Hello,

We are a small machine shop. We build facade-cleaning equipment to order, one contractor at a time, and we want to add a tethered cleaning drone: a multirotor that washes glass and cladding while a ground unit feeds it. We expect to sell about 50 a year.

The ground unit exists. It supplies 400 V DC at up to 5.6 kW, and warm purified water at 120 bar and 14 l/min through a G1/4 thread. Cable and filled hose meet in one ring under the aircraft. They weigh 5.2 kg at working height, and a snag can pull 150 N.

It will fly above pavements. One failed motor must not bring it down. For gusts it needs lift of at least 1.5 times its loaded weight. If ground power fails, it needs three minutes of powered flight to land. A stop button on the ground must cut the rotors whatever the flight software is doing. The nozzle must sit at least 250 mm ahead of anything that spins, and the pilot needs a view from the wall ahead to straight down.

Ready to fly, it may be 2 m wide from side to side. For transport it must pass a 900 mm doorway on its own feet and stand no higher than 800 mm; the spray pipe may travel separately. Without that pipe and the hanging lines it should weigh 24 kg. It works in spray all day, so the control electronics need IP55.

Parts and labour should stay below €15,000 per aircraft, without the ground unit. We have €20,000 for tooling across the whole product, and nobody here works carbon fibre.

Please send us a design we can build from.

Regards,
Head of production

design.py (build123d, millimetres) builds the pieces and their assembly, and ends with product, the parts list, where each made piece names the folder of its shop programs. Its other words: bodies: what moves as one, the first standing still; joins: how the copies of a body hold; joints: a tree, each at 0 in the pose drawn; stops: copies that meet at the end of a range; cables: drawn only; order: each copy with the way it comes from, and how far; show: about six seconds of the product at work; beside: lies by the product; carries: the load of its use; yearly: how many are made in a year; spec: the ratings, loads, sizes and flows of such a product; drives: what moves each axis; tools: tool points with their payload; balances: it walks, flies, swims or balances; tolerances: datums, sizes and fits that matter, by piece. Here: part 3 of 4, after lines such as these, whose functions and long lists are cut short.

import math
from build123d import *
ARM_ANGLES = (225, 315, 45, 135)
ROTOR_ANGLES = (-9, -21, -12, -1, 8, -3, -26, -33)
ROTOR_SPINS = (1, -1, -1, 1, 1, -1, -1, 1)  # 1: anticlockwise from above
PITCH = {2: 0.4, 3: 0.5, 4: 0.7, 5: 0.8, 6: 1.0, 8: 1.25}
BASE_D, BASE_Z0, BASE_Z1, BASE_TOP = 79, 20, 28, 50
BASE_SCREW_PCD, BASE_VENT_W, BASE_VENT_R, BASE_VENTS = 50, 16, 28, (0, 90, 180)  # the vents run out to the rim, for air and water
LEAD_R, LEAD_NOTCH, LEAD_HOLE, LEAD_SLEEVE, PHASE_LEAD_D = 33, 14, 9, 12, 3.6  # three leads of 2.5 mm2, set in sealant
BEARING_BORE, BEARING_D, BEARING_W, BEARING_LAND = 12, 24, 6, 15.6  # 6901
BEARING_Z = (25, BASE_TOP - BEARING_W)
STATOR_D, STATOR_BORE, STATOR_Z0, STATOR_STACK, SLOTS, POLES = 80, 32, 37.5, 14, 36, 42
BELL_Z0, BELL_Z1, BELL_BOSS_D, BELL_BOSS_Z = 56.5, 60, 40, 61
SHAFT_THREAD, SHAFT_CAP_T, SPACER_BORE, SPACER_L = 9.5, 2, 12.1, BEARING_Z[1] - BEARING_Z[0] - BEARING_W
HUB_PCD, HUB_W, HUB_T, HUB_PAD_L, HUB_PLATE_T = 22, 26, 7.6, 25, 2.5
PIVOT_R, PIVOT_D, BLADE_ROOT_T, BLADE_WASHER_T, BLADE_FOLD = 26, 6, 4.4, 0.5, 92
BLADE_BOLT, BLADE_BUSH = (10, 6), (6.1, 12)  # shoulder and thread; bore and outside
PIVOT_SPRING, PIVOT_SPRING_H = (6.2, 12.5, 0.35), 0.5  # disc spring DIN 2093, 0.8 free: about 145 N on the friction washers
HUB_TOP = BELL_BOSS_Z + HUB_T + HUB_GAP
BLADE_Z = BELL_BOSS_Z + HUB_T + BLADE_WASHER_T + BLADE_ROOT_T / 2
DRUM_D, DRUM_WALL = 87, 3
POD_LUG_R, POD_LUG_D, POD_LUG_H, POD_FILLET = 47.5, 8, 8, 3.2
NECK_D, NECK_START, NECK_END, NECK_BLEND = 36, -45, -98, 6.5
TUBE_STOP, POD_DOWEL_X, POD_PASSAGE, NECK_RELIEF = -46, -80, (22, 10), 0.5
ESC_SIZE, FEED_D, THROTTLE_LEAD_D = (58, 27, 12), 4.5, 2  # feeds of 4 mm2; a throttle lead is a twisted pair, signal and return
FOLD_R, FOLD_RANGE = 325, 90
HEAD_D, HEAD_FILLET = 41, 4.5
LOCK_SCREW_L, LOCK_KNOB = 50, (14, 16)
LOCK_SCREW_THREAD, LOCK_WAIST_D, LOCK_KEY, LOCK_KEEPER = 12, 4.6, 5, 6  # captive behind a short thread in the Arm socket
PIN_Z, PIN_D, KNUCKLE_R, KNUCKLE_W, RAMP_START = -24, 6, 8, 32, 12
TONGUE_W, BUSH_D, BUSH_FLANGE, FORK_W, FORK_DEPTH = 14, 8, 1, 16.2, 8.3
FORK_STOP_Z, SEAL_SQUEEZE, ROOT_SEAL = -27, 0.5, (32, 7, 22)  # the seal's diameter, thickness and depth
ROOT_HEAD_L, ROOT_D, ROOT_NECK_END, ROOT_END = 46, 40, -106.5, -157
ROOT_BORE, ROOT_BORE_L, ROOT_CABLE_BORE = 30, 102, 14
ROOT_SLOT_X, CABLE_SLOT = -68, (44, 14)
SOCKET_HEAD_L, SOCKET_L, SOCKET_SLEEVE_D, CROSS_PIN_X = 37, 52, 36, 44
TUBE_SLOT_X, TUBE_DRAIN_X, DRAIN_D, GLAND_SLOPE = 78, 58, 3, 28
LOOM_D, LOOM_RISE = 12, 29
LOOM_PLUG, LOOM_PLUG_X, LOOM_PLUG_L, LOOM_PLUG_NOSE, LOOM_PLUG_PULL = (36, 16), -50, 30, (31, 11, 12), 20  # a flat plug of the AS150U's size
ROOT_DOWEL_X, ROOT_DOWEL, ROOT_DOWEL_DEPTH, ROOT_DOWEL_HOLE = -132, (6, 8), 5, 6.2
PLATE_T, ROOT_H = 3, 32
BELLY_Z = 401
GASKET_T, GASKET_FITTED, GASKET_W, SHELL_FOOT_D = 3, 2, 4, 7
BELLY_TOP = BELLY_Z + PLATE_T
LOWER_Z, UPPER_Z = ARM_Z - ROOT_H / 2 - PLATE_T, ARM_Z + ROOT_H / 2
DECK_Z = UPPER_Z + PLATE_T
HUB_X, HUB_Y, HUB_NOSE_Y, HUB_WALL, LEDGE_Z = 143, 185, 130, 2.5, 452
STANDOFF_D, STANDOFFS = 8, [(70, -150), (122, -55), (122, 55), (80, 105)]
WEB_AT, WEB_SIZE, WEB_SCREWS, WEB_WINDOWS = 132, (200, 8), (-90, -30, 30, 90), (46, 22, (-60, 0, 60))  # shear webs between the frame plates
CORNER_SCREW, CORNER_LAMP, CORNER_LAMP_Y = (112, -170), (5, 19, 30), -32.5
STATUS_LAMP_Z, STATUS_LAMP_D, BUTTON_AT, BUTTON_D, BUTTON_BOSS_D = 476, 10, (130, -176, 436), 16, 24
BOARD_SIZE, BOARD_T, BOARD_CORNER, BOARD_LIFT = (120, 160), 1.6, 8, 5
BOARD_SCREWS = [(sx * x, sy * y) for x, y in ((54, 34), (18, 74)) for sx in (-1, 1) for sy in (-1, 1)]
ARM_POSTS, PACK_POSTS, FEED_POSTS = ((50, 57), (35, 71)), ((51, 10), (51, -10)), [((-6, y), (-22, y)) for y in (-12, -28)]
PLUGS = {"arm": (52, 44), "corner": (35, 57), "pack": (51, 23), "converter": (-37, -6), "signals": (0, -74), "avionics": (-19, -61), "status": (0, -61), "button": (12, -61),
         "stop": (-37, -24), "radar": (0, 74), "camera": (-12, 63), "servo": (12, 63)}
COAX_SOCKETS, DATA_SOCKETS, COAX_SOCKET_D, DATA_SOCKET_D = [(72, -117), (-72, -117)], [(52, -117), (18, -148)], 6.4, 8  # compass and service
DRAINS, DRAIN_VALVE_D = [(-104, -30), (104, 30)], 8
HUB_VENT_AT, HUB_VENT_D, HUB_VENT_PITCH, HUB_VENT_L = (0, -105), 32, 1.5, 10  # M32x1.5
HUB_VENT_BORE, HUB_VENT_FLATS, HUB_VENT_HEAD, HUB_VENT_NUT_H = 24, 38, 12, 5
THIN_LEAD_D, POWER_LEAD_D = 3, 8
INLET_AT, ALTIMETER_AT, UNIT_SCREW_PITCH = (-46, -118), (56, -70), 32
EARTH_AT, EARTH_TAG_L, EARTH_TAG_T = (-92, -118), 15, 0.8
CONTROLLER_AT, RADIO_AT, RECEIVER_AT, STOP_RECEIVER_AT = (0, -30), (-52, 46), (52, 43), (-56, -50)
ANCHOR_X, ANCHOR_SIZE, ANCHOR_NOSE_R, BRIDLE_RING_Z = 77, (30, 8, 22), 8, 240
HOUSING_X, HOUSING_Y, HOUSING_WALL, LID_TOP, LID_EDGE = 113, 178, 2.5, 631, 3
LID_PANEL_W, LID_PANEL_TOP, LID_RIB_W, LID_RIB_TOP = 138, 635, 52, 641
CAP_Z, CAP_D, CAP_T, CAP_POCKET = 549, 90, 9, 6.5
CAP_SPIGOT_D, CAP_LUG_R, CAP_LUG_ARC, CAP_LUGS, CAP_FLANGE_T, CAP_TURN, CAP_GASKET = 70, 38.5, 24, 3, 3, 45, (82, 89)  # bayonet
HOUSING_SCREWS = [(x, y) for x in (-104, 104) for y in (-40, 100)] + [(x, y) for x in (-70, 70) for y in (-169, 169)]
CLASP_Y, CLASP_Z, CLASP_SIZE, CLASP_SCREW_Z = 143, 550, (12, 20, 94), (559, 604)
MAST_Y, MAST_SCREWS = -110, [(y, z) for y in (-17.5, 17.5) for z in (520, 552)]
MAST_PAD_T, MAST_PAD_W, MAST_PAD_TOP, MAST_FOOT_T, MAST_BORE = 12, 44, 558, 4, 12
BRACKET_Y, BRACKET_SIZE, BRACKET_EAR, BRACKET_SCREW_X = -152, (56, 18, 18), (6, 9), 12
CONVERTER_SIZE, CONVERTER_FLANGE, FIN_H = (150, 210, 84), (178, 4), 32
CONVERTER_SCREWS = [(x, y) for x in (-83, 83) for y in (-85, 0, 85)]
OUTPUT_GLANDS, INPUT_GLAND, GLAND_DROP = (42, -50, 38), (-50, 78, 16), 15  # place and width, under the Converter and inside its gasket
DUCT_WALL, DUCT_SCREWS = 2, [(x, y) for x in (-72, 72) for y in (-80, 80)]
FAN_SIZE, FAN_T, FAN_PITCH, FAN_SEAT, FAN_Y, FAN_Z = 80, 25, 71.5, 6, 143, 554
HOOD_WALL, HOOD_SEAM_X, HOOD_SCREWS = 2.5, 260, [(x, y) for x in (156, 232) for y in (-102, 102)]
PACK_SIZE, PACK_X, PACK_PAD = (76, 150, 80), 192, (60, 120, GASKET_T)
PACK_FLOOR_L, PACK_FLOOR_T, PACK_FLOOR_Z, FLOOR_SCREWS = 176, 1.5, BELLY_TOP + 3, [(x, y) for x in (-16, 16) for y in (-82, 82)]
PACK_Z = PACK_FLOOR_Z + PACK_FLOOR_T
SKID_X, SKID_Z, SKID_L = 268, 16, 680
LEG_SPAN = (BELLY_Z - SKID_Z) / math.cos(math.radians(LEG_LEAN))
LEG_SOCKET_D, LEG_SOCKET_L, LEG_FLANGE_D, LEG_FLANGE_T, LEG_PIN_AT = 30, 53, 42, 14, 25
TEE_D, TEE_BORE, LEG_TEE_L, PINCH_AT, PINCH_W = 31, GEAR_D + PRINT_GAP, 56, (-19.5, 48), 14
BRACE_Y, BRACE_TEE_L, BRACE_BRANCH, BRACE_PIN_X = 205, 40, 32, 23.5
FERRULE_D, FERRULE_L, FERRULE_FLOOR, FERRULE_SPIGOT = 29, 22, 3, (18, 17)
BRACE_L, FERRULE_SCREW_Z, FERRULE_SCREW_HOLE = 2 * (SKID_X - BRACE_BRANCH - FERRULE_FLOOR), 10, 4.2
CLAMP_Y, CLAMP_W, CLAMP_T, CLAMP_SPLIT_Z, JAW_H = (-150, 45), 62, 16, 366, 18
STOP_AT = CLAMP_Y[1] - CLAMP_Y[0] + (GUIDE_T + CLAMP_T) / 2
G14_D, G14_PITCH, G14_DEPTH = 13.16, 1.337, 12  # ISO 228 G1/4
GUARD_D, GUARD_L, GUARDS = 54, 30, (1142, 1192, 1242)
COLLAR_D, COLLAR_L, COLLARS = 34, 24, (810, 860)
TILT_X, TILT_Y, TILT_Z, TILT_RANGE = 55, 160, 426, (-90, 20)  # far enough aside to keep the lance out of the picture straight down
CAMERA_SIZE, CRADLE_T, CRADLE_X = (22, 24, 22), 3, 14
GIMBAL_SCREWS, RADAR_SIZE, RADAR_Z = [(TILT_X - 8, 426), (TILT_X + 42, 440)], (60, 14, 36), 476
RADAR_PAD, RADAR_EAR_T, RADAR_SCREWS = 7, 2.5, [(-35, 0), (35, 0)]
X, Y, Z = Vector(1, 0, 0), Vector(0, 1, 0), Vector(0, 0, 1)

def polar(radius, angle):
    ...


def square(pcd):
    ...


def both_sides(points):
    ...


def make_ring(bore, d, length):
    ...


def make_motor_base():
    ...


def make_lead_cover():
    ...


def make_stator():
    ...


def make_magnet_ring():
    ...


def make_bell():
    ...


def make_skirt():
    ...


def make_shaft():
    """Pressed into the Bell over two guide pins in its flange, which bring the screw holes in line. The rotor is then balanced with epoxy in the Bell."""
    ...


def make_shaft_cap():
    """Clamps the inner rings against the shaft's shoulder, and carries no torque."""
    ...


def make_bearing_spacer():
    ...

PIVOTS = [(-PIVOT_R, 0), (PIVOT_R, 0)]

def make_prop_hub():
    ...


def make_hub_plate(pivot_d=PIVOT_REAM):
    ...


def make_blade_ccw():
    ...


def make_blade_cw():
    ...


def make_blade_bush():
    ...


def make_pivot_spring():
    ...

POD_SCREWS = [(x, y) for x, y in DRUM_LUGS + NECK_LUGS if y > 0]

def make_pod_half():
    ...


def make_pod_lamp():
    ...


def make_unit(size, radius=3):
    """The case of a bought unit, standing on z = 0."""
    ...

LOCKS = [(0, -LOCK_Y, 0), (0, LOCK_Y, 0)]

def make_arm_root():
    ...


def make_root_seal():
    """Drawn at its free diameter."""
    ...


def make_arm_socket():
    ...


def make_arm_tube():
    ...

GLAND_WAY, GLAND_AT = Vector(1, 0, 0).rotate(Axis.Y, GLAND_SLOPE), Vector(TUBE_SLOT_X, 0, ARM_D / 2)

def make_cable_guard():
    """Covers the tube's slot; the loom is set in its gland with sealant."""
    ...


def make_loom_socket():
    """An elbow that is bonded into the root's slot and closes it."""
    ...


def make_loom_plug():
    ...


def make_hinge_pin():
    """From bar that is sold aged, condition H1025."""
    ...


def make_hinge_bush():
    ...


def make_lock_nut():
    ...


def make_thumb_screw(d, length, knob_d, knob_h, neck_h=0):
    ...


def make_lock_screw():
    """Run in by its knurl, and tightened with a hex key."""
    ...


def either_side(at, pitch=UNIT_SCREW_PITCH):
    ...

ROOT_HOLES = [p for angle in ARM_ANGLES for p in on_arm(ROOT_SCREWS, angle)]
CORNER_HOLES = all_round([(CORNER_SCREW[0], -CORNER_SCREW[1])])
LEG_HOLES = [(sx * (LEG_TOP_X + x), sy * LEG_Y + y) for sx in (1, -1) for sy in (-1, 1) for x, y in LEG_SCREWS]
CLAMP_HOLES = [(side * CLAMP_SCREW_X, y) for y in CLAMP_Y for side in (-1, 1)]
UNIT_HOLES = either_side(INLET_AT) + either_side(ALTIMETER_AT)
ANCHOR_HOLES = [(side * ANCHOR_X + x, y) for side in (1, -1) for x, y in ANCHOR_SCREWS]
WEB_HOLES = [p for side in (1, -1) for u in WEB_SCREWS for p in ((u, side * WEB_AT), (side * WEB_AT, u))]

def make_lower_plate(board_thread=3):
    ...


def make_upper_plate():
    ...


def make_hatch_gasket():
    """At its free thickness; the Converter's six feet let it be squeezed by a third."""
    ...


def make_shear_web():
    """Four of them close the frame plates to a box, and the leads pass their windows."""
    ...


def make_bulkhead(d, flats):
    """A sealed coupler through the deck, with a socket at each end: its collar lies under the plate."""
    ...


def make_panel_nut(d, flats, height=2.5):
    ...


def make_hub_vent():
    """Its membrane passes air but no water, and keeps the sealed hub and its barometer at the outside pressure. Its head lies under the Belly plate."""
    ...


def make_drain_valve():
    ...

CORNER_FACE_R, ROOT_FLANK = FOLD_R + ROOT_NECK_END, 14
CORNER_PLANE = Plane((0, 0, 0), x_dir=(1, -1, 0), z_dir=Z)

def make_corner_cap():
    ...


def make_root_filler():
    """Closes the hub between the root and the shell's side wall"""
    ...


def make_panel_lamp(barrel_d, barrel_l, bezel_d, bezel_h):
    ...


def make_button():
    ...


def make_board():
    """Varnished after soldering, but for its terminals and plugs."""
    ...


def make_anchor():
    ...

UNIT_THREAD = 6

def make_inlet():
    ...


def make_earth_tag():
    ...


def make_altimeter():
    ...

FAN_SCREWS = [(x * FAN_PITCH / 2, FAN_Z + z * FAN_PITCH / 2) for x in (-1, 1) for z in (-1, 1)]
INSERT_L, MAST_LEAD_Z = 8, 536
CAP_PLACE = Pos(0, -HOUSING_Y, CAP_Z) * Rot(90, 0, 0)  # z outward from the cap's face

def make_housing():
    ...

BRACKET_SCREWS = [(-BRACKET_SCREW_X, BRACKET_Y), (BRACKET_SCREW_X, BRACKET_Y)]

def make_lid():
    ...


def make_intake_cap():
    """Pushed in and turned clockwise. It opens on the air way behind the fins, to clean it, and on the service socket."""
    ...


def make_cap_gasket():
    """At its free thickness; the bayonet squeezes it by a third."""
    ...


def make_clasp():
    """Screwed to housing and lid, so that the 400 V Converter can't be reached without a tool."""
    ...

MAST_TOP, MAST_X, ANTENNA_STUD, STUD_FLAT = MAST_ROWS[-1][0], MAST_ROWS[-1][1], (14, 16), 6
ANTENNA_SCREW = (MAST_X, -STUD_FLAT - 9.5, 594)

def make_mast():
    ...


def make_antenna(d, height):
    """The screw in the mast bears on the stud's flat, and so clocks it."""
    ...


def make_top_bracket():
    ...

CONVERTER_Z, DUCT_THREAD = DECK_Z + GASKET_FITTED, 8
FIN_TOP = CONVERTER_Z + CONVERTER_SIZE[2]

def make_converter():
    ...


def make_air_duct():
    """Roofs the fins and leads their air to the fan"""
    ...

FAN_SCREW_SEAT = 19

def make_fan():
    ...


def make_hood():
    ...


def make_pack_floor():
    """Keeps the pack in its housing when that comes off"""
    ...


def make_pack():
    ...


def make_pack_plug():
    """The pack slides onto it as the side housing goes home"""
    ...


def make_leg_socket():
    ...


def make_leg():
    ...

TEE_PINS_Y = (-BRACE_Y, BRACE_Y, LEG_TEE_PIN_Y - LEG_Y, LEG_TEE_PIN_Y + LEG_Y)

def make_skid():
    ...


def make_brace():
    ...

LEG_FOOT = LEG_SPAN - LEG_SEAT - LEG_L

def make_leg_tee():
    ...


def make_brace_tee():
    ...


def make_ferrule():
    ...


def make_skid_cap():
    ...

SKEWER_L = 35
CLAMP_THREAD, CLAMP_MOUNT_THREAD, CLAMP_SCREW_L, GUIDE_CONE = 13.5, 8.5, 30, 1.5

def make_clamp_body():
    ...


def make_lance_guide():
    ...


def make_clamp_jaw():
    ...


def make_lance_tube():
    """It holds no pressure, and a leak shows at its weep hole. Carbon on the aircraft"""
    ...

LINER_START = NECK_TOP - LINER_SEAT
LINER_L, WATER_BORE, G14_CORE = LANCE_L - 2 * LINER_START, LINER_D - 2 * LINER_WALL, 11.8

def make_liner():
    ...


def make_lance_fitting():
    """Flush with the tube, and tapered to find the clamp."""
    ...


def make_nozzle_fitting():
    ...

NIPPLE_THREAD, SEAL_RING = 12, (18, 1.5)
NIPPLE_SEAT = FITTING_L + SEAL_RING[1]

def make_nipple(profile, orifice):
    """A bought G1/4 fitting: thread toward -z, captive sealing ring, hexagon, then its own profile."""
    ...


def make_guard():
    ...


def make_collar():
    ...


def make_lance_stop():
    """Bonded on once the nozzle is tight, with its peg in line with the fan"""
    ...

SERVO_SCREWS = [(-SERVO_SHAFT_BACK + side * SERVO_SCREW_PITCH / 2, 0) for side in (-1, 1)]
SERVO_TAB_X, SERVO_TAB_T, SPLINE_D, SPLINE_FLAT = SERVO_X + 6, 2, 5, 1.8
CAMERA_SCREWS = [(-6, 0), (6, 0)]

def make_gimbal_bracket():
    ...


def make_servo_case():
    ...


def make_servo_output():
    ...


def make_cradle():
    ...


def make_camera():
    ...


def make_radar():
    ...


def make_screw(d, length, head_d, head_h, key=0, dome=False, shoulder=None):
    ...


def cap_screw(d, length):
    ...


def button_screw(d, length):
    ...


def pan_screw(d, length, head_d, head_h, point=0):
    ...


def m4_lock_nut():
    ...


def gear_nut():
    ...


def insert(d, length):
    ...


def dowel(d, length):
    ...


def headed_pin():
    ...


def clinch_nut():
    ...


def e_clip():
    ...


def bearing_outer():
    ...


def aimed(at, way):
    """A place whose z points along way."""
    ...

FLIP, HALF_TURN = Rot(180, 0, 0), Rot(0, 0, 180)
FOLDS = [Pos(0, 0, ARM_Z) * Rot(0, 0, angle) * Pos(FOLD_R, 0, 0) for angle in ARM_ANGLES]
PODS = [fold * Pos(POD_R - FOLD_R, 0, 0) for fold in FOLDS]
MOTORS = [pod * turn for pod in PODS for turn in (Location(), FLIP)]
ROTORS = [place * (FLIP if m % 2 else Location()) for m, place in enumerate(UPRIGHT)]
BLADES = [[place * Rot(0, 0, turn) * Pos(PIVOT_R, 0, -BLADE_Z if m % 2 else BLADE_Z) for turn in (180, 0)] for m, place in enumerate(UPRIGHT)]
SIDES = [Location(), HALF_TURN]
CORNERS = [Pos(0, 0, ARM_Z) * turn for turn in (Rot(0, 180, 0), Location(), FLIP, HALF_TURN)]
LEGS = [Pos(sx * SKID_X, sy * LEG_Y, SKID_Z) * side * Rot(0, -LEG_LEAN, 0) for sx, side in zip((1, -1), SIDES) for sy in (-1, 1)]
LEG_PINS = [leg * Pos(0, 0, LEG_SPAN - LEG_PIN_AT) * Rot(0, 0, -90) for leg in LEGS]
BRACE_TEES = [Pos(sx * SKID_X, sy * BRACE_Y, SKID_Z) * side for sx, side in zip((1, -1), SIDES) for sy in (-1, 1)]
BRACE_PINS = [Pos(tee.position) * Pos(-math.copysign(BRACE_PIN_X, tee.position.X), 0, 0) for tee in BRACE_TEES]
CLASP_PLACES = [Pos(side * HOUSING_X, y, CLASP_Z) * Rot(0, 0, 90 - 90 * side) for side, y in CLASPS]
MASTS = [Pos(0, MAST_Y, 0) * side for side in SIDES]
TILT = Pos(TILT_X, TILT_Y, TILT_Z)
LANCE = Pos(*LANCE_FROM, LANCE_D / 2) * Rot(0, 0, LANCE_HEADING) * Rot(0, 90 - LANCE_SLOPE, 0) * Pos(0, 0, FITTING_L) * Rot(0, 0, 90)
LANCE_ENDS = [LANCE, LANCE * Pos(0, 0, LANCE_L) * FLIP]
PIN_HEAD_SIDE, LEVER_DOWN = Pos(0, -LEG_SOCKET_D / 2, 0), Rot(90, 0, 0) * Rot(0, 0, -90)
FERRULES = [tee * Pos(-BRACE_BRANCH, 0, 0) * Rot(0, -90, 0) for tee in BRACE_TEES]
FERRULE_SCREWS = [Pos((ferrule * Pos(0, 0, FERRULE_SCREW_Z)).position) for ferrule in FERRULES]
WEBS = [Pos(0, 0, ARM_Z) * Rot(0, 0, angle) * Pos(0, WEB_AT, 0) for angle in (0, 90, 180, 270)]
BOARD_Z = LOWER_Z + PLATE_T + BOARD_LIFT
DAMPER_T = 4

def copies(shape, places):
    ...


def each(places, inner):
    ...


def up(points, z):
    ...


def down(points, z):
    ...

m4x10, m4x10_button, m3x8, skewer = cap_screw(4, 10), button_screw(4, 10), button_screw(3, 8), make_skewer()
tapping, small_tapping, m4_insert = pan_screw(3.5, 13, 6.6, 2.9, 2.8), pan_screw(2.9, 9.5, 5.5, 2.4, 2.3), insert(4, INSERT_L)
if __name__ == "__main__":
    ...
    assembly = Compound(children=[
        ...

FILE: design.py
        *copies(m4x10_button, down(both_sides(STANDOFFS), BELLY_Z) + up(both_sides(STANDOFFS), LOWER_Z + PLATE_T)),  # Standoff screw
        Pos(0, 0, LOWER_Z) * make_lower_plate(),  # Lower plate-1
        Pos(0, 0, UPPER_Z) * make_upper_plate(),  # Upper plate-1
        *copies(m4x10_button, down(ROOT_HOLES, LOWER_Z) + up(ROOT_HOLES, DECK_Z)),  # Root screw
        *copies(make_shear_web(), WEBS),  # Shear web
        *copies(m4x10_button, down(WEB_HOLES, LOWER_Z) + up(WEB_HOLES, DECK_Z)),  # Web screw
        *copies(make_drain_valve(), up(DRAINS, BELLY_Z)),  # Drain valve
        Pos(*HUB_VENT_AT, BELLY_Z) * make_hub_vent(),  # Hub vent-1
        Pos(*HUB_VENT_AT, BELLY_TOP) * make_panel_nut(HUB_VENT_D, HUB_VENT_FLATS, HUB_VENT_NUT_H),  # Hub vent nut-1
        *copies(make_bulkhead(COAX_SOCKET_D, 10), up(COAX_SOCKETS, UPPER_Z)),  # Coax socket
        *copies(make_panel_nut(COAX_SOCKET_D, 9), up(COAX_SOCKETS, DECK_Z)),  # Coax socket nut
        *copies(make_bulkhead(DATA_SOCKET_D, 11), up(DATA_SOCKETS, UPPER_Z)),  # Data socket
        *copies(make_panel_nut(DATA_SOCKET_D, 11), up(DATA_SOCKETS, DECK_Z)),  # Data socket nut
        *copies(make_corner_cap(), CORNERS),  # Corner cap
        *copies(tapping, down(CORNER_HOLES, LOWER_Z) + up(CORNER_HOLES, DECK_Z)),  # Corner screw
        *copies(make_unit(CORNER_LAMP, 1), each(CORNERS, [CORNER_PLANE.location * Pos(CORNER_FACE_R - 3 + CORNER_LAMP[0] / 2, CORNER_LAMP_Y, -CORNER_LAMP[2] / 2)])),  # Corner lamp
        aimed((0, -HUB_Y, STATUS_LAMP_Z), -Y) * make_panel_lamp(STATUS_LAMP_D, 14, 14, 3),  # Status lamp-1
        aimed(BUTTON_AT, -Y) * make_button(),  # Arming button-1
        Pos(0, 0, BOARD_Z) * make_board(),  # Power board-1
        *copies(make_ring(3.2, 6, BOARD_LIFT), up(BOARD_SCREWS, BOARD_Z - BOARD_LIFT)),  # Board spacer
        *copies(button_screw(3, 10), up(BOARD_SCREWS, BOARD_Z + BOARD_T)),  # Board screw
        Pos(*CONTROLLER_AT, BELLY_TOP) * make_unit((44, 84, DAMPER_T)),  # Damper pad-1
        Pos(*CONTROLLER_AT, BELLY_TOP + DAMPER_T) * make_unit((44, 84, 30)),  # Flight controller-1
        Pos(*RADIO_AT, BELLY_TOP) * make_unit((44, 76, 22)),  # Radio-1
        Pos(*RECEIVER_AT, BELLY_TOP) * make_unit((44, 66, 18)),  # Satellite receiver-1
        Pos(*STOP_RECEIVER_AT, BELLY_TOP) * make_unit((40, 50, 16)),  # Stop receiver-1
        Pos(*INLET_AT, BELLY_Z) * make_inlet(),  # Tether inlet-1
        Pos(*ALTIMETER_AT, BELLY_Z) * make_altimeter(),  # Altimeter-1
        *copies(m3x8, up(UNIT_HOLES, BELLY_TOP)),  # Unit screw
        Pos(*EARTH_AT, BELLY_Z) * FLIP * m4x10_button,  # Earth screw-1
        Pos(*EARTH_AT, BELLY_TOP) * make_earth_tag(),  # Earth tag-1
        Pos(*EARTH_AT, BELLY_TOP + EARTH_TAG_T) * m4_lock_nut(),  # Earth nut-1
        *copies(make_anchor(), each(SIDES, [Pos(ANCHOR_X, 0, BELLY_Z)])),  # Tether anchor
        *copies(m4x10, up(ANCHOR_HOLES, BELLY_TOP)),  # Anchor screw
        Pos(0, HUB_Y + RADAR_PAD, RADAR_Z) * Rot(-90, 0, 0) * make_radar(),  # Wall radar-1
        *copies(small_tapping, [aimed((x, HUB_Y + RADAR_PAD + RADAR_EAR_T, RADAR_Z), Y) for x, _ in RADAR_SCREWS]),  # Radar screw
        TILT * make_gimbal_bracket(),  # Gimbal bracket-1
        *copies(small_tapping, [aimed((x, HUB_NOSE_Y + 3, z), Y) for x, z in GIMBAL_SCREWS]),  # Gimbal screw
        TILT * make_servo_case(),  # Servo case-1
        TILT * make_servo_output(),  # Servo output-1
        *copies(pan_screw(2.2, 6.5, 4.2, 1.8, 1.8), [TILT * aimed((SERVO_TAB_X + SERVO_TAB_T, y, z), X) for y, z in SERVO_SCREWS]),  # Servo screw
        TILT * make_cradle(),  # Camera cradle-1
        TILT * make_camera(),  # Camera-1
        *copies(pan_screw(2, 6, 4, 1.6), [TILT * aimed((CRADLE_X, 0, 0), -X)] + [TILT * aimed((x, -CAMERA_SIZE[1] / 2 - CRADLE_T, z), -Y) for x, z in CAMERA_SCREWS]),  # Cradle screw

        Pos(0, 0, DECK_Z) * make_hatch_gasket(),  # Hatch gasket-1
        *copies(clinch_nut(), down(CONVERTER_SCREWS, UPPER_Z)),  # Converter nut
        Pos(0, 0, CONVERTER_Z) * make_converter(),  # Converter-1
        *copies(button_screw(4, 12), up(CONVERTER_SCREWS, CONVERTER_Z + CONVERTER_FLANGE[1])),  # Converter screw
        Location() * make_air_duct(),  # Air duct-1
        *copies(m3x8, up(DUCT_SCREWS, FIN_TOP + DUCT_WALL)),  # Duct screw
        Location() * make_housing(),  # Housing-1
        *copies(tapping, down(HOUSING_SCREWS, UPPER_Z)),  # Housing screw
        CAP_PLACE * make_intake_cap(),  # Intake cap-1
        CAP_PLACE * Pos(0, 0, -CAP_T - GASKET_T) * make_cap_gasket(),  # Cap gasket-1
        Pos(0, FAN_Y, FAN_Z) * Rot(-90, 0, 0) * make_fan(),  # Fan-1
        *copies(insert(4, FAN_SEAT), [aimed((x, FAN_Y, z), Y) for x, z in FAN_SCREWS]),  # Fan insert
        *copies(cap_screw(4, 25), [aimed((x, FAN_Y + FAN_SCREW_SEAT, z), Y) for x, z in FAN_SCREWS]),  # Fan screw
        Location() * make_lid(),  # Lid-1
        *copies(make_clasp(), CLASP_PLACES),  # Lid clasp
        *copies(m4_insert, [place * aimed((0, 0, z - CLASP_Z), X) for z in CLASP_SCREW_Z for place in CLASP_PLACES]),  # Clasp insert
        *copies(m4x10_button, [place * aimed((4, 0, z - CLASP_Z), X) for z in CLASP_SCREW_Z for place in CLASP_PLACES]),  # Clasp screw
        Pos(0, BRACKET_Y, LID_RIB_TOP) * make_top_bracket(),  # Top bracket-1
        *copies(m4x10_button, down(BRACKET_SCREWS, LID_RIB_TOP - 3)),  # Bracket screw
        *copies(make_mast(), MASTS),  # Antenna mast
        *copies(tapping, each(MASTS, [aimed((HOUSING_X + MAST_FOOT_T, y, z), X) for y, z in MAST_SCREWS])),  # Mast screw
        *copies(small_tapping, each(MASTS, [aimed(ANTENNA_SCREW, -Y)])),  # Antenna screw
        MASTS[0] * Pos(MAST_X, 0, MAST_TOP) * make_antenna(27, 76),  # Satellite antenna-1
        MASTS[1] * Pos(MAST_X, 0, MAST_TOP) * make_antenna(25, 48),  # Radio antenna-1
        *copies(make_hood(), SIDES),  # Side housing
        *copies(make_pack(), each(SIDES, [Pos(PACK_X, 0, PACK_Z)])),  # Reserve pack
        *copies(make_unit(PACK_PAD), each(SIDES, [Pos(PACK_X, 0, PACK_Z + PACK_SIZE[2])])),  # Pack pad
        *copies(make_pack_floor(), each(SIDES, [Pos(PACK_X, 0, PACK_FLOOR_Z)])),  # Pack floor
        *copies(small_tapping, each(SIDES, down([(PACK_X + x, y) for x, y in FLOOR_SCREWS], PACK_FLOOR_Z))),  # Floor screw
        *copies(make_pack_plug(), SIDES),  # Pack plug
        *copies(m4_insert, each(SIDES, down(HOOD_SCREWS, BELLY_TOP))),  # Side insert
        *copies(m4x10_button, each(SIDES, down(HOOD_SCREWS, BELLY_Z))),  # Side screw

        *copies(make_leg_socket(), each(LEGS, [Pos(0, 0, LEG_SPAN)])),  # Leg socket
        *copies(m4x10, up(LEG_HOLES, BELLY_TOP)),  # Leg screw
        *copies(make_leg(), each(LEGS, [Pos(0, 0, LEG_FOOT)])),  # Leg
        *copies(skewer, [LEG_PINS[0] * PIN_HEAD_SIDE * LEVER_DOWN, BRACE_PINS[3] * PIN_HEAD_SIDE * Rot(90, 0, 0) * Rot(0, 0, 8)]),  # Red lever
        LEG_PINS[3] * PIN_HEAD_SIDE * LEVER_DOWN * skewer,  # Black lever-1
        *copies(gear_nut(), each(LEG_PINS + BRACE_PINS, [aimed((0, LEG_SOCKET_D / 2, 0), Y)])),  # Gear nut
        *copies(button_screw(5, 35), each(LEG_PINS[1:3] + BRACE_PINS[:3], [PIN_HEAD_SIDE * Rot(90, 0, 0)])),  # Gear bolt
        *copies(make_leg_tee(), LEGS),  # Leg tee
        *copies(cap_screw(4, 20), each(LEGS, [aimed((PINCH_AT[0], -PINCH_W / 2, PINCH_AT[1]), -Y)])),  # Pinch screw
        *copies(m4_lock_nut(), each(LEGS, [aimed((PINCH_AT[0], PINCH_W / 2, PINCH_AT[1]), Y)])),  # Pinch nut
        *copies(make_skid(), each(SIDES, [Pos(SKID_X, -SKID_L / 2, SKID_Z) * Rot(-90, 0, 0)])),  # Skid
        *copies(headed_pin(), each(SIDES, up([(SKID_X, y) for y in TEE_PINS_Y], SKID_Z + TEE_D / 2))),  # Tee pin
        *copies(make_skid_cap(), [aimed((sx * SKID_X, sy * SKID_L / 2, SKID_Z), sy * Y) for sx in (1, -1) for sy in (-1, 1)]),  # Skid cap
        *copies(make_brace_tee(), BRACE_TEES),  # Brace tee
        *copies(make_ferrule(), FERRULES),  # Brace ferrule
        *copies(button_screw(4, 35), each(FERRULE_SCREWS, [aimed((0, -FERRULE_D / 2, 0), -Y)])),  # Ferrule screw
        *copies(m4_lock_nut(), each(FERRULE_SCREWS, [aimed((0, FERRULE_D / 2, 0), Y)])),  # Ferrule nut
        *copies(make_brace(), [Pos(-BRACE_L / 2, sy * BRACE_Y, SKID_Z) * Rot(0, 90, 0) for sy in (-1, 1)]),  # Brace
        Pos(0, CLAMP_Y[0], 0) * make_clamp_body(),  # Lance clamp-1
        Pos(0, CLAMP_Y[1], 0) * make_lance_guide(),  # Lance guide-1
        *copies(m4x10, up(CLAMP_HOLES, BELLY_TOP)),  # Clamp screw
        Pos(0, CLAMP_Y[0], 0) * make_clamp_jaw(),  # Clamp jaw-1

        *copies(make_thumb_screw(5, CLAMP_SCREW_L, 20, 6, 7.5), down(CLAMP_HOLES[:2], CLAMP_SPLIT_Z - JAW_H)),  # Thumb screw

        *copies(make_arm_root(), FOLDS),  # Arm root
        *copies(make_root_seal(), each(FOLDS, [aimed((-ROOT_SEAL[2], 0, 0), X)])),  # Root seal
        *copies(make_lock_nut(), each(FOLDS, [aimed((-ROOT_HEAD_L, y, 0), X) for _, y, _ in LOCKS])),  # Lock nut
        *copies(dowel(*ROOT_DOWEL), each(FOLDS, [aimed((ROOT_DOWEL_X, 0, side * (ROOT_H / 2 - ROOT_DOWEL_DEPTH)), side * Z) for side in (1, -1)])),  # Root dowel
        *copies(make_root_filler(), CORNERS),  # Root filler
        *copies(make_loom_socket(), FOLDS),  # Loom socket
        *copies(make_loom_plug(), each(FOLDS, [Pos(LOOM_PLUG_X, 0, LOOM_RISE)])),  # Loom plug
        *copies(make_hinge_pin(), each(FOLDS, [aimed((0, -KNUCKLE_W / 2, PIN_Z), Y)])),  # Hinge pin
        *copies(e_clip(), each(FOLDS, [Pos(0, KNUCKLE_W / 2 + 0.12, PIN_Z) * Rot(-90, 0, 0) * Rot(0, 0, -90)])),  # Pin clip
        *copies(make_arm_socket(), FOLDS),  # Arm socket
        *copies(make_hinge_bush(), each(FOLDS, [aimed((0, side * TONGUE_W / 2, PIN_Z), side * Y) for side in (-1, 1)])),  # Hinge bush
        *copies(make_lock_screw(), each(FOLDS, [aimed((SOCKET_HEAD_L, y, 0), X) for _, y, _ in LOCKS])),  # Lock screw
        *copies(make_arm_tube(), FOLDS),  # Arm tube
        *copies(dowel(4, SOCKET_SLEEVE_D), each(FOLDS, [aimed((CROSS_PIN_X, -SOCKET_SLEEVE_D / 2, 0), Y)])),  # Cross pin
        *copies(make_cable_guard(), FOLDS),  # Cable guard
        *copies(make_pod_half(), MOTORS),  # Pod half
        *copies(headed_pin(), each(MOTORS, [Pos(POD_DOWEL_X, 0, NECK_D / 2)])),  # Pod dowel
        *copies(cap_screw(3, 16), each(MOTORS, up(POD_SCREWS, POD_LUG_H))),  # Pod screw
        *copies(make_pod_lamp(), PODS),  # Navigation lamp
        *copies(make_unit(ESC_SIZE, 2), each(MOTORS, [Pos(0, 0, BASE_Z0 - DRUM_WALL - ESC_SIZE[2])])),  # Speed controller
        *copies(make_motor_base(), MOTORS),  # Motor base
        *copies(m4x10, each(MOTORS, down(square(BASE_SCREW_PCD), BASE_Z0 - DRUM_WALL))),  # Motor screw
        *copies(make_lead_cover(), MOTORS),  # Lead cover
        *copies(make_stator(), MOTORS),  # Stator
        *copies(bearing_outer(), each(MOTORS, [Pos(0, 0, z) for z in BEARING_Z])),  # Bearing outer ring
        *copies(make_ring(BEARING_BORE, 15.8, BEARING_W), each(ROTORS, [Pos(0, 0, z) for z in BEARING_Z])),  # Bearing inner ring
        *copies(make_shaft(), ROTORS),  # Motor shaft
        *copies(make_bearing_spacer(), each(ROTORS, [Pos(0, 0, BEARING_Z[0] + BEARING_W)])),  # Bearing spacer
        *copies(make_shaft_cap(), each(ROTORS, [Pos(0, 0, BEARING_Z[0] - SHAFT_CAP_T)])),  # Shaft cap
        *copies(m4x10_button, each(ROTORS, down([(0, 0)], BEARING_Z[0] - SHAFT_CAP_T))),  # Shaft screw
        *copies(make_bell(), ROTORS),  # Bell
        *copies(make_magnet_ring(), ROTORS),  # Magnet ring
        *copies(make_skirt(), ROTORS),  # Bell skirt
        *copies(make_prop_hub(), ROTORS),  # Propeller hub
        *copies(make_hub_plate(), each(ROTORS, [Pos(0, 0, HUB_TOP)])),  # Hub plate
        *copies(button_screw(3, 25), each(ROTORS, up(square(HUB_PCD), HUB_TOP + HUB_PLATE_T))),  # Hub screw
        *copies(make_screw(5, sum(BLADE_BOLT), 10, 3, 3, shoulder=(PIVOT_D, BLADE_BOLT[0])), each(ROTORS, up(PIVOTS, HUB_TOP + HUB_PLATE_T))),  # Blade bolt
        *copies(make_ring(PIVOT_D + 0.2, 20, BLADE_WASHER_T), each(ROTORS, [Pos(x, y, z) for z in (BELL_BOSS_Z + HUB_T, BLADE_Z + BLADE_ROOT_T / 2) for x, y in PIVOTS])),  # Blade washer
        *copies(make_pivot_spring(), each(ROTORS, up(PIVOTS, HUB_TOP - PIVOT_SPRING_H))),  # Pivot spring
        *copies(make_blade_bush(), each([place for pair in BLADES for place in pair], [Pos(0, 0, -BLADE_ROOT_T / 2)])),  # Blade bush
        *copies(make_blade_ccw(), [place for pair, spin in zip(BLADES, ROTOR_SPINS) if spin > 0 for place in pair]),  # Blade CCW
        *copies(make_blade_cw(), [place for pair, spin in zip(BLADES, ROTOR_SPINS) if spin < 0 for place in pair]),  # Blade CW

        LANCE * make_lance_tube(),  # Lance tube-1
        LANCE * Pos(0, 0, LINER_START) * make_liner(),  # Lance liner-1
        LANCE_ENDS[0] * make_lance_fitting(),  # Lance fitting-1
        LANCE_ENDS[1] * make_nozzle_fitting(),  # Nozzle fitting-1
        LANCE * Pos(0, 0, STOP_AT) * make_lance_stop(),  # Lance stop-1
        LANCE_ENDS[0] * Pos(0, 0, -NIPPLE_SEAT) * FLIP * make_nipple([(6, 1), (6, 12), (4.5, 14), (4.5, 17), (6, 19), (6, 26)], WATER_BORE),  # Hose plug-1
        LANCE_ENDS[1] * Pos(0, 0, -NIPPLE_SEAT) * FLIP * make_nipple([(7, 1), (7, 14), (5, 16)], 1.4),  # Nozzle-1
        *copies(make_guard(), [LANCE * Pos(0, 0, z) for z in GUARDS]),  # Lance guard
        *copies(make_collar(), [LANCE * Pos(0, 0, z) for z in COLLARS]),  # Lance collar
    ])


# ---- The product
def one(name, k=0):
    return f"{name}-{k + 1}"


def batch(name, count, k=0):
    return [one(name, k * count + i) for i in range(count)]


def xyz(place, point=(0, 0, 0)):
    return [round(v, 3) for v in (place * Pos(*point)).position]


def way(place, direction):
    return [round(v, 5) for v in (place * Pos(*direction)).position - place.position]


def put(names, source=None, travel=40):
    step = {"put": names if isinstance(names, list) else [names]}
    return {**step, "from": list(source), "travel": travel} if source else step


def made(name, material, finish, **more):
    return name, {"folder": name.lower().replace(" ", "_"), "material": material, "finish": finish, **more}


def bought(name, what, finish=None, grams=None, **more):
    return name, {"bought": what, **({"finish": finish} if finish else {}), **({"grams": grams} if grams else {}), **more}


def black_stainless(name, what):
    return bought(name, what, "blackened steel", material="stainless steel 304")


def thread(male, d, start, end, pitch=None):
    return {"male": male, "d": d, "pitch": pitch or PITCH[d], "from": list(start), "to": list(end)}


def tapped_in(points, z, d, depth):
    return [thread(False, d, (x, y, z), (x, y, z + depth)) for x, y in points]


AL, STAINLESS = "aluminium 6061-T6", "stainless steel 303"
ANODISED, BRIGHT, NYLON, DARK = "#232326 anodised", "aluminium", "#2b2a2d plastic", "black plastic"
UP, DOWN, FORE, AFT, RIGHT, LEFT = (0, 0, 1), (0, 0, -1), (0, 1, 0), (0, -1, 0), (1, 0, 0), (-1, 0, 0)
ARMS = ("rear left", "rear right", "front right", "front left")
ROTOR_NAMES = [f"{arm} {level} rotor" for arm in ARMS for level in ("upper", "lower")]
LOCK_TURNS = LOCK_SCREW_L + 14  # free of the nut after 12; it leaves the Arm socket only if it is screwed on through the keeper thread
SKEWER_THREAD = [thread(True, 5, (0, 0, -28), (0, 0, -SKEWER_L))]
NIPPLE = [thread(True, G14_D, (0, 0, -SEAL_RING[1]), (0, 0, -NIPPLE_THREAD), G14_PITCH)]
MOTOR = "frameless outrunner motor 8014, 50 V 1500 W peak, 100 rpm/V"
BEARING = "sealed ball bearing 6901-2RS, 12 x 24 x 6"
SERVO = "sealed micro servo 5 V 0.3 N m"

PIECES = dict([
    *[made(name, AL, ANODISED) for name in ("Belly plate", "Lower plate", "Upper plate", "Standoff", "Leg socket", "Leg", "Skid", "Brace", "Arm root", "Arm socket", "Arm tube", "Pod half",
                                             "Motor base", "Propeller hub", "Hub plate", "Lance tube", "Shear web", "Pack floor")],
    *[made(name, AL, BRIGHT) for name in ("Bell", "Bell skirt", "Bearing spacer", "Brace ferrule", "Lance clamp", "Lance guide", "Clamp jaw", "Top bracket")],
    *[made(name, STAINLESS, "stainless steel") for name in ("Motor shaft", "Lock nut")], made("Tether anchor", STAINLESS, "blackened steel"),
    made("Hinge pin", "stainless steel 17-4PH", "stainless steel"),
    *[made(name, "PA12", NYLON) for name in ("Hub shell", "Corner cap", "Root filler", "Housing", "Lid", "Intake cap", "Lid clasp", "Antenna mast", "Side housing", "Leg tee", "Brace tee", "Cable guard",
                                              "Lead cover", "Gimbal bracket", "Camera cradle", "Lance guard", "Lance collar", "Lance stop", "Air duct")],
    made("Blade CCW", "PA6-GF30", DARK), made("Blade CW", "PA6-GF30", DARK), made("Blade bush", "brass C360", "brass"),
    *[made(name, "foam", "black rubber") for name in ("Hub gasket", "Hatch gasket", "Cap gasket")], made("Power board", "FR4", "green"),
    made("Shaft cap", "stainless steel 304", "stainless steel"), *[made(name, "stainless steel 304", "#232326 paint") for name in ("Lance liner", "Lance fitting", "Nozzle fitting")],
    *[bought(name, "ISO7380 M4x10", "stainless steel") for name in ("Standoff screw", "Root screw", "Web screw", "Bracket screw", "Side screw", "Shaft screw")],
    *[bought(name, "ISO4762 M4x10", "stainless steel") for name in ("Leg screw", "Clamp screw", "Anchor screw", "Motor screw")],
    *[bought(name, "TAPPING 3.5x13", "stainless steel") for name in ("Shell screw", "Corner screw", "Housing screw", "Mast screw")],
    *[bought(name, "TAPPING 2.9x9.5", "stainless steel") for name in ("Gimbal screw", "Radar screw", "Floor screw")], black_stainless("Antenna screw", "TAPPING 2.9x9.5"),
    *[bought(name, "ISO7380 M3x8", "stainless steel") for name in ("Unit screw", "Duct screw")],
    *[bought(name, f"INSERT M4x{INSERT_L}") for name in ("Clasp insert", "Side insert")],
    bought("Fan insert", f"INSERT M4x{FAN_SEAT}"), bought("Fan screw", "ISO4762 M4x25", "stainless steel"), black_stainless("Clasp screw", "ISO7380 M4x10"),
    bought("Board screw", "ISO7380 M3x10", "stainless steel"), bought("Converter screw", "ISO7380 M4x12", "stainless steel"), bought("Converter nut", "CLINCH M4", "stainless steel"),
    bought("Servo screw", "TAPPING 2.2x6.5", "stainless steel"), bought("Cradle screw", "ISO7045 M2x6", "stainless steel"),
    black_stainless("Gear nut", "ISO4032 M5"), bought("Gear bolt", "ISO7380 M5x35", "stainless steel"),
    black_stainless("Pinch screw", "ISO4762 M4x20"), black_stainless("Pinch nut", "ISO10511 M4"),
    black_stainless("Ferrule screw", "ISO7380 M4x35"), black_stainless("Ferrule nut", "ISO10511 M4"),
    black_stainless("Pod screw", "ISO4762 M3x16"), black_stainless("Hub screw", "ISO7380 M3x25"),
    bought("Pin clip", "DIN6799 5", "stainless steel"), bought("Cross pin", f"ISO2338 4x{SOCKET_SLEEVE_D}", "stainless steel"),
    *[bought(name, "flat-headed pin 3 x 5, stainless", "blackened steel", 0.4, material="stainless steel 304") for name in ("Pod dowel", "Tee pin")],
    bought("Root dowel", "ISO2338 {}x{}".format(*ROOT_DOWEL), "stainless steel"),
    bought("Loom socket", "sealed flat elbow socket 36 x 16, 2 x 70 A (140 A peak) and 4 signal pins, keyed", DARK, 30),
    bought("Loom plug", "sealed flat plug 36 x 16 with latch, 2 x 70 A (140 A peak) and 4 signal pins, keyed", DARK, 20),
    bought("Pack plug", "sealed blind-mating panel plug 36 x 16, 2 x 90 A (140 A peak) and 4 signal pins, keyed", DARK, 28),
    bought("Coax socket", "sealed SMA bulkhead coupler", "brass", 5, threads=[thread(True, COAX_SOCKET_D, (0, 0, 0), (0, 0, 13), 0.7)]),
    bought("Coax socket nut", "SMA bulkhead nut 1/4-36", "brass", 0.6, threads=[thread(False, COAX_SOCKET_D, (0, 0, 0), (0, 0, 2.5), 0.7)]),
    bought("Data socket", "sealed M8 bulkhead coupler, 4 pins, keyed", "stainless steel", 8, threads=[thread(True, DATA_SOCKET_D, (0, 0, 0), (0, 0, 13), 1)]),
    bought("Data socket nut", "panel nut M8x1", "stainless steel", 1, threads=[thread(False, DATA_SOCKET_D, (0, 0, 0), (0, 0, 2.5), 1)]),
    bought("Earth screw", "ISO7380 M4x10", "stainless steel"), bought("Earth nut", "ISO10511 M4", "stainless steel"),
    bought("Earth tag", "toothed ring terminal M4, 1.5 mm2", "stainless steel", 1, material="copper"),
    bought("Pack pad", "self-adhesive foam 3", "black rubber", 3, material="foam"),
    bought("Bearing outer ring", BEARING, "steel", 7), bought("Bearing inner ring", BEARING, "steel", 4),
    bought("Pivot spring", "disc spring DIN 2093 12.5 x 6.2 x 0.35, 0.8 free, stainless", "stainless steel", 0.25, material="stainless spring steel 301", flexible=True),
    bought("Blade bolt", "low-head shoulder screw 6 x 10, M5, stainless, with locking patch", "blackened steel", 4.5, threads=[thread(True, 5, (0, 0, -BLADE_BOLT[0]), (0, 0, -sum(BLADE_BOLT)))]),
    bought("Blade washer", "PTFE friction washer 6.2 x 20 x 0.5", DARK, 0.3, material="PTFE"),
    bought("Hinge bush", "flanged polymer plain bush 6 x 8 x 7", DARK, 0.3, material="acetal (POM)"),
    bought("Lock screw", f"captive knurled screw M6x{LOCK_SCREW_L}, waisted, with hex socket, stainless", "stainless steel", 24,
           threads=[thread(True, 6, (0, 0, LOCK_SCREW_THREAD - LOCK_SCREW_L), (0, 0, -LOCK_SCREW_L))]),
    bought("Thumb screw", f"knurled thumb screw M5x{CLAMP_SCREW_L} with locking patch", DARK, 9, threads=[thread(True, 5, (0, 0, 0), (0, 0, -CLAMP_SCREW_L))]),
    bought("Red lever", "quick-release skewer M5 with cam lever", "#c8283c paint", 20, threads=SKEWER_THREAD),
    bought("Black lever", "quick-release skewer M5 with cam lever, black", ANODISED, 20, threads=SKEWER_THREAD),
    bought("Skid cap", "rubber tube cap 25", "black rubber", 15, material="rubber EPDM"),
    bought("Root seal", "sealing end cap 32 x 7", "black rubber", 5, material="rubber NBR"),
    bought("Drain valve", f"duckbill drain grommet, hole {DRAIN_VALVE_D}, panel {PLATE_T}", "black rubber", 0.5, material="rubber EPDM"),
    bought("Hub vent", f"screw-in membrane vent M{HUB_VENT_D}x{HUB_VENT_PITCH} with captive sealing ring, ePTFE, IP67, 16 l/min at 12 mbar", DARK, 15, material="PA6",
           threads=[thread(True, HUB_VENT_D, (0, 0, 0), (0, 0, HUB_VENT_L), HUB_VENT_PITCH)]),
    bought("Hub vent nut", f"panel nut M{HUB_VENT_D}x{HUB_VENT_PITCH}", DARK, 2.5, material="PA6", threads=[thread(False, HUB_VENT_D, (0, 0, 0), (0, 0, HUB_VENT_NUT_H), HUB_VENT_PITCH)]),
    bought("Board spacer", "nylon spacer 3.2 x 6 x 5", DARK, 0.1, material="PA6"),
    bought("Damper pad", "self-adhesive damping foam 4", "black rubber", 3, material="foam"),
    bought("Stator", MOTOR, "copper", 215), bought("Magnet ring", MOTOR, "blackened steel", 82),
    bought("Speed controller", "potted sensorless speed controller 60 V 50 A, with input fuse and overvoltage limit on braking", DARK, 48),
    bought("Navigation lamp", "LED navigation lamp 12 V 1 W", "clear", 5), bought("Corner lamp", "LED position lamp 12 V 0.5 W, amber", "#f0a038 plastic", 4),
    bought("Status lamp", "sealed LED panel lamp 5 V, 10 mm", "white plastic", 3), bought("Arming button", "sealed latching stop button 16 mm, 5 V", "#5068c0 plastic", 14),
    bought("Flight controller", "flight controller with carrier, IMU, barometer, two supply inputs and current-limited ports, 5 V 3 W", "#404448 plastic", 95),
    bought("Radio", "control and video radio 12 V 6 W", "#404448 plastic", 85), bought("Satellite receiver", "RTK satellite receiver 5 V 1 W", "#404448 plastic", 50),
    bought("Stop receiver", "flight termination receiver 868 MHz with wire antenna, isolated wired input and relay output, 5 V 0.5 W", "#404448 plastic", 35),
    bought("Satellite antenna", "helix satellite antenna with compass, 27 x 76", NYLON, 34), bought("Radio antenna", "stub antenna 2.4 GHz 25 x 48", NYLON, 18),
    bought("Tether inlet", "sealed panel socket 400 V DC 20 A, two poles, earth and two pilot pins", DARK, 35, threads=tapped_in(either_side((0, 0)), 0, 3, -UNIT_THREAD)),
    bought("Altimeter", "radar altimeter 5 V 1 W", NYLON, 40, threads=tapped_in(either_side((0, 0)), 0, 3, -UNIT_THREAD)),
    bought("Wall radar", "77 GHz distance radar 12 V 2 W", NYLON, 55),
    bought("Camera", "sealed pilot's camera 12 V 2 W, lens 80 deg across", DARK, 18, threads=[thread(False, 2, (x, -CAMERA_SIZE[1] / 2, z), (x, 4 - CAMERA_SIZE[1] / 2, z)) for x, z in CAMERA_SCREWS]),
    bought("Servo case", SERVO, DARK, 13), bought("Servo output", SERVO, "brass", 1, threads=[thread(False, 2, (CRADLE_X + 1.5, 0, 0), (CRADLE_X + 7.5, 0, 0))]),
    bought("Converter", "isolated tether converter 400 V to 49 V 110 A, potted and sealed IP67, with fuse, heat sink, two joined inhibit pins, battery charge limit over CAN and 12 V fan output", BRIGHT, 2250,
           threads=tapped_in(DUCT_SCREWS, CONVERTER_SIZE[2], 3, -DUCT_THREAD)),
    bought("Fan", "sealed fan IP68 80 x 25, 12 V 9 W, 20 l/s at 150 Pa", DARK, 115),
    bought("Reserve pack", "lithium pack 12S 44 V 6 Ah, 90 A, 140 A for 3 s, sealed, with fuse, protection, thermistor, balancer, two-way main switch, two joined stop pins and CAN", "#30343c plastic", 1500),
    bought("Hose plug", "quick-coupling plug G1/4 with captive sealing ring, stainless, 150 bar", "stainless steel", 30, material="stainless steel 316", threads=NIPPLE),
    bought("Nozzle", "flat-fan nozzle 25 deg G1/4 with captive sealing ring, 14 l/min at 120 bar, stainless", "stainless steel", 32, material="stainless steel 316", threads=NIPPLE),
])


def blades_of(m):
    rank = sum(spin == ROTOR_SPINS[m] for spin in ROTOR_SPINS[:m])
    return batch("Blade CCW" if ROTOR_SPINS[m] > 0 else "Blade CW", 2, rank)


def motor_joins(m):
    base, shaft, ring, half = (one(name, m) for name in ("Motor base", "Motor shaft", "Magnet ring", "Pod half"))
    return [[one("Stator", m), base, "glue"], [one("Lead cover", m), base, "glue"], [shaft, one("Bell", m), "press"], [ring, one("Bell", m), "glue"], [one("Bell skirt", m), ring, "glue"],
            *[[outer, base, "glue"] for outer in batch("Bearing outer ring", 2, m)],
            *[[blade, bush, "overmould"] for blade, bush in zip(blades_of(m), batch("Blade bush", 2, m))],
            [one("Speed controller", m), half, "glue"], [one("Pod dowel", m), half, "glue"]]


def arm_joins(a):
    socket, tube = one("Arm socket", a), one("Arm tube", a)
    return [[tube, socket, "glue"], [one("Cross pin", a), socket, "glue"], [one("Cable guard", a), tube, "glue"], *[[bush, socket, "press"] for bush in batch("Hinge bush", 2, a)],
            *[[nut, one("Arm root", a), "glue"] for nut in batch("Lock nut", 2, a)], [one("Hinge pin", a), one("Arm root", a), "press"], [one("Pin clip", a), one("Hinge pin", a), "snap"],
            *[[piece, one("Arm root", a), "glue"] for piece in (one("Loom socket", a), one("Root filler", a), *batch("Root dowel", 2, a))],
            [one("Root seal", a), one("Arm root", a), "press"], [one("Corner lamp", a), one("Corner cap", a), "glue"],
            [one("Pod half", 2 * a + 1), tube, "clamp"]]  # the tube lies in the lower half, and the upper one is screwed down on it


def gear_joins(k):
    skid = one("Skid", k // 2)
    return [[one("Leg tee", k), skid, "glue"], [one("Leg tee", k), one("Leg", k), "clamp"], [one("Brace tee", k), skid, "glue"], [one("Skid cap", k), skid, "press"],
            [one("Brace ferrule", k), one("Brace", k % 2), "glue"],
            [one("Tee pin", 4 * (k // 2) + k % 2), one("Brace tee", (0, 1, 3, 2)[k]), "glue"], [one("Tee pin", 4 * (k // 2) + k % 2 + 2), one("Leg tee", (0, 1, 3, 2)[k]), "glue"]]


LANCE_RINGS = ["Lance stop-1", *batch("Lance guard", len(GUARDS)), *batch("Lance collar", len(COLLARS))]
LANCE_PIECES = ["Lance tube-1", "Lance liner-1", "Lance fitting-1", "Nozzle fitting-1", "Hose plug-1", "Nozzle-1", *LANCE_RINGS]
JOINS = [
    *[join for m in range(8) for join in motor_joins(m)], *[join for a in range(4) for join in arm_joins(a) + gear_joins(a)],
    ["Status lamp-1", "Hub shell-1", "glue"], ["Arming button-1", "Hub shell-1", "glue"], ["Flight controller-1", "Damper pad-1", "glue"],
    *[[unit, "Belly plate-1", "glue"] for unit in ("Damper pad-1", "Radio-1", "Satellite receiver-1", "Stop receiver-1")],
    ["Hatch gasket-1", "Upper plate-1", "glue"], ["Cap gasket-1", "Intake cap-1", "glue"], *[[nut, "Upper plate-1", "press"] for nut in batch("Converter nut", len(CONVERTER_SCREWS))],
    *[join for k in range(2) for join in ([one("Pack plug", k), "Hub shell-1", "glue"], [one("Pack pad", k), one("Reserve pack", k), "glue"])],
    # the knurled inserts are melted in, not pressed cold
    *[[bush, "Air duct-1", "press"] for bush in batch("Fan insert", 4)], *[[bush, "Housing-1", "press"] for bush in batch("Clasp insert", 4)],
    *[[bush, "Lid-1", "press"] for bush in batch("Clasp insert", 4, 1)], *[[bush, one("Side housing", k), "press"] for k in range(2) for bush in batch("Side insert", 4, k)],
    *[[fitting, "Lance liner-1", "weld"] for fitting in ("Lance fitting-1", "Nozzle fitting-1")], *[[piece, "Lance tube-1", "glue"] for piece in ("Lance fitting-1", *LANCE_RINGS)],
]

BODIES = {"frame": ["Belly plate-1"], "camera": ["Servo output-1", "Camera cradle-1", "Camera-1", *batch("Cradle screw", 3)], "cap": ["Intake cap-1", "Cap gasket-1"]}
JOINTS = [{"name": "camera tilt", "type": "hinge", "on": "frame", "moves": "camera", "at": xyz(TILT), "axis": RIGHT, "range": TILT_RANGE},
          # At the end of its turn the cap's lugs stand in their slots, and it pulls out.
          {"name": "cap", "type": "hinge", "on": "frame", "moves": "cap", "at": xyz(CAP_PLACE), "axis": AFT, "range": [0, CAP_TURN], "holds_by": ["Cap gasket-1", "Housing-1"]}]
DRIVES = [{"joint": "camera tilt", "by": ["Servo case-1", "Servo output-1"], "rated": 0.2, "peak": 0.3, "speed": 60, "brake": False}]
STOPS = [{"joint": "cap", "at": end, "between": ["Intake cap-1", "Housing-1"]} for end in (0, CAP_TURN)]
for a, arm in enumerate(ARMS):
    BODIES[f"{arm} arm"] = [one(name, a) for name in ("Arm socket", "Arm tube", "Cross pin", "Cable guard", "Navigation lamp")] + [
        copy for name, count in (("Hinge bush", 2), ("Pod half", 2), ("Pod dowel", 2), ("Pod screw", 8), ("Speed controller", 2), ("Motor base", 2), ("Motor screw", 8), ("Lead cover", 2),
                                 ("Stator", 2), ("Bearing outer ring", 4)) for copy in batch(name, count, a)]
    # An arm folds once its loom is unplugged and its blades lie back along it; a hand holds it while the locks are undone, and lowers it.
    BODIES[f"{arm} plug"] = [one("Loom plug", a)]
    JOINTS.append({"name": f"{arm} plug", "type": "slide", "on": "frame", "moves": f"{arm} plug", "at": xyz(FOLDS[a], (LOOM_PLUG_X, 0, LOOM_RISE)), "axis": way(FOLDS[a], RIGHT),
                   "range": [0, LOOM_PLUG_PULL], "comes_out": True})
    STOPS.append({"joint": f"{arm} plug", "at": 0, "between": [one("Loom plug", a), one("Loom socket", a)]})
    stowed = {f"{arm} plug": LOOM_PLUG_PULL} | {f"{arm} lock {k + 1}": 360 * LOCK_TURNS for k in range(2)}
    for m in (2 * a, 2 * a + 1):
        stowed |= {ROTOR_NAMES[m]: (ARM_ANGLES[a] - 90 - ROTOR_ANGLES[m]) % 360, f"{ROTOR_NAMES[m]} blade 1": 75, f"{ROTOR_NAMES[m]} blade 2": -75}
    JOINTS.append({"name": f"{arm} fold", "type": "hinge", "on": "frame", "moves": f"{arm} arm", "at": xyz(FOLDS[a], (0, 0, PIN_Z)), "axis": way(FOLDS[a], FORE), "range": [0, FOLD_RANGE],
                   "after": stowed, "holds_by": [one("Lock screw", 2 * a), one("Lock nut", 2 * a)]})
    STOPS += [{"joint": f"{arm} fold", "at": end, "between": [one("Arm socket", a), one("Arm root", a)]} for end in (0, FOLD_RANGE)]
    for k, at in enumerate(LOCKS):
        BODIES[f"{arm} lock {k + 1}"] = [one("Lock screw", 2 * a + k)]
        JOINTS.append({"name": f"{arm} lock {k + 1}", "type": "screw", "on": "frame", "moves": f"{arm} lock {k + 1}", "at": xyz(FOLDS[a], at), "axis": way(FOLDS[a], RIGHT),
                       "pitch": PITCH[6], "range": [0, 360 * LOCK_TURNS], "comes_out": True})
for m, rotor in enumerate(ROTOR_NAMES):
    BODIES[rotor] = [one(name, m) for name in ("Motor shaft", "Bearing spacer", "Shaft cap", "Shaft screw", "Bell", "Magnet ring", "Bell skirt", "Propeller hub", "Hub plate")] + [
        copy for name, count in (("Bearing inner ring", 2), ("Hub screw", 4), ("Blade bolt", 2), ("Blade washer", 4), ("Pivot spring", 2)) for copy in batch(name, count, m)]
    JOINTS.append({"name": rotor, "type": "hinge", "on": f"{ARMS[m // 2]} arm", "moves": rotor, "at": xyz(ROTORS[m], (0, 0, STATOR_Z0)), "axis": UP})
    # 100 rpm/V is 0.095 N m/A: 25 A steady, 42 A for seconds. Hover with the payload takes 1.65 N m at 2340 rpm, full thrust 3.5 N m at 3400 rpm.
    DRIVES.append({"joint": rotor, "by": [one("Stator", m), one("Magnet ring", m)], "rated": 2.4, "peak": 4, "speed": 3400 * 6, "brake": False})
    for k, blade in enumerate(blades_of(m)):
        name = f"{rotor} blade {k + 1}"
        BODIES[name] = [blade, one("Blade bush", 2 * m + k)]
        JOINTS.append({"name": name, "type": "hinge", "on": rotor, "moves": name, "at": xyz(BLADES[m][k]), "axis": UP, "range": [-BLADE_FOLD, BLADE_FOLD],
                       "holds_by": [one("Blade washer", 4 * m + k), blade]})
        STOPS += [{"joint": name, "at": end, "between": [blade, one("Propeller hub", m)]} for end in (-BLADE_FOLD, BLADE_FOLD)]


def cable(d, *points, finish="black rubber"):
    return {"d": d, "finish": finish, "through": [[body, list(at), list(direction)] for body, at, direction in points]}


def fixed(d, *points, finish="black rubber"):
    return cable(d, *[("frame", *point) for point in points], finish=finish)


def on_board(place, height=7):
    return *place, BOARD_Z + BOARD_T + height


def arm_cables(a):
    fold, corner, arm, esc_z = FOLDS[a], CORNERS[a], f"{ARMS[a]} arm", BASE_Z0 - DRUM_WALL - ESC_SIZE[2] / 2
    on = lambda body, place, at, direction=RIGHT: (body, xyz(place, at), way(place, direction))
    sx, sy = (math.copysign(1, v) for v in polar(1, ARM_ANGLES[a]))
    here = lambda name_or_place, height=7: on_board([s * v for s, v in zip((sx, sy), PLUGS.get(name_or_place, name_or_place))], height)
    inward, split = (-sx, -sy, 0), 130 - FOLD_R
    tail = cable(LOOM_D, on("frame", fold, (split, 0, 0)), on("frame", fold, (ROOT_END, 0, 0)), on("frame", fold, (ROOT_SLOT_X - 31, 0, 0)),
                 on("frame", fold, (ROOT_SLOT_X - 2, 0, ROOT_BORE / 2), (0.6, 0, 0.8)))
    cores = [fixed(d, (xyz(fold, (split, side * sx * sy, 0)), inward), (end, (-sx, -sy * slant, 0)), finish=colour) for d, side, end, slant, colour in (
        (5, 0, here(ARM_POSTS[0], LUG_Z), 0.7, "red rubber"), (5, 3, here(ARM_POSTS[1], LUG_Z), 0.1, "black rubber"), (THIN_LEAD_D, -4, here("arm"), 1, "black rubber"))]
    loom = cable(LOOM_D, on(f"{ARMS[a]} plug", fold, (LOOM_PLUG_X + LOOM_PLUG_L, 0, LOOM_RISE)), on(arm, fold, (SOCKET_HEAD_L + 5, 0, (HEAD_D + LOOM_D) / 2 + 0.3), (0.998, 0, -0.06)),
                 *[on(arm, fold, GLAND_AT + along * GLAND_WAY, GLAND_WAY) for along in (-13, 20)], on(arm, fold, (TUBE_SLOT_X + 42, 0, 0)), on(arm, PODS[a], (TUBE_STOP - 8, 0, 0)))
    feeds = [cable(FEED_D, on(arm, MOTORS[m], (TUBE_STOP - 8, y, 3), (0.98, 0, 0.2)), on(arm, MOTORS[m], (-ESC_SIZE[0] / 2, y, esc_z - 3), (0.98, 0, 0.2)), finish=colour)
             for m in (2 * a, 2 * a + 1) for y, colour in ((-3, "red rubber"), (3, "black rubber"))]
    throttles = [cable(THROTTLE_LEAD_D, on(arm, MOTORS[m], (TUBE_STOP - 8, 5, 0)), on(arm, MOTORS[m], (-ESC_SIZE[0] / 2, 8, esc_z - 3))) for m in (2 * a, 2 * a + 1)]
    phases = [cable(PHASE_LEAD_D, on(arm, MOTORS[m], (2.2 * x, -ESC_SIZE[1] / 2, esc_z - 4), AFT), on(arm, MOTORS[m], (x, y - LEAD_R, BASE_Z0), UP), on(arm, MOTORS[m], (x, y - LEAD_R, STATOR_Z0 - 3), UP),
                    finish="red rubber") for m in (2 * a, 2 * a + 1) for x, y in (polar(2.1, angle) for angle in (30, 150, 270))]
    lamp = cable(2, on(arm, PODS[a], (TUBE_STOP - 8, 0, 0)), on(arm, PODS[a], (DRUM_D / 2 - DRUM_WALL - 3.9, 0, 0)))
    position = cable(2.5, ("frame", here("corner"), (-0.6 * sx, 0.6 * sy, 0.5)), ("frame", here((24, 72), 16), (0, sy, 0)), on("frame", corner, (50, -WEB_AT, 0), AFT), on("frame", corner, (76, -177, 0)),
                     on("frame", corner, (127, -177, 0)))
    return [tail, *cores, loom, *feeds, *throttles, *phases, lamp, position]


def slack_loop(d, x, end, finish):
    """From the Converter's glands forward, round and back to the board: long enough to set the Converter beside its hatch."""
    radius = (x - end[0]) / 2
    return fixed(d, ((x, OUTPUT_GLANDS[1] + 8, LOOP_Z), FORE), ((x, LOOP_Y, LOOP_Z), FORE), ((x - radius, LOOP_Y + radius, LOOP_Z), LEFT), ((end[0], LOOP_Y, LOOP_Z), AFT), (end, AFT), finish=finish)
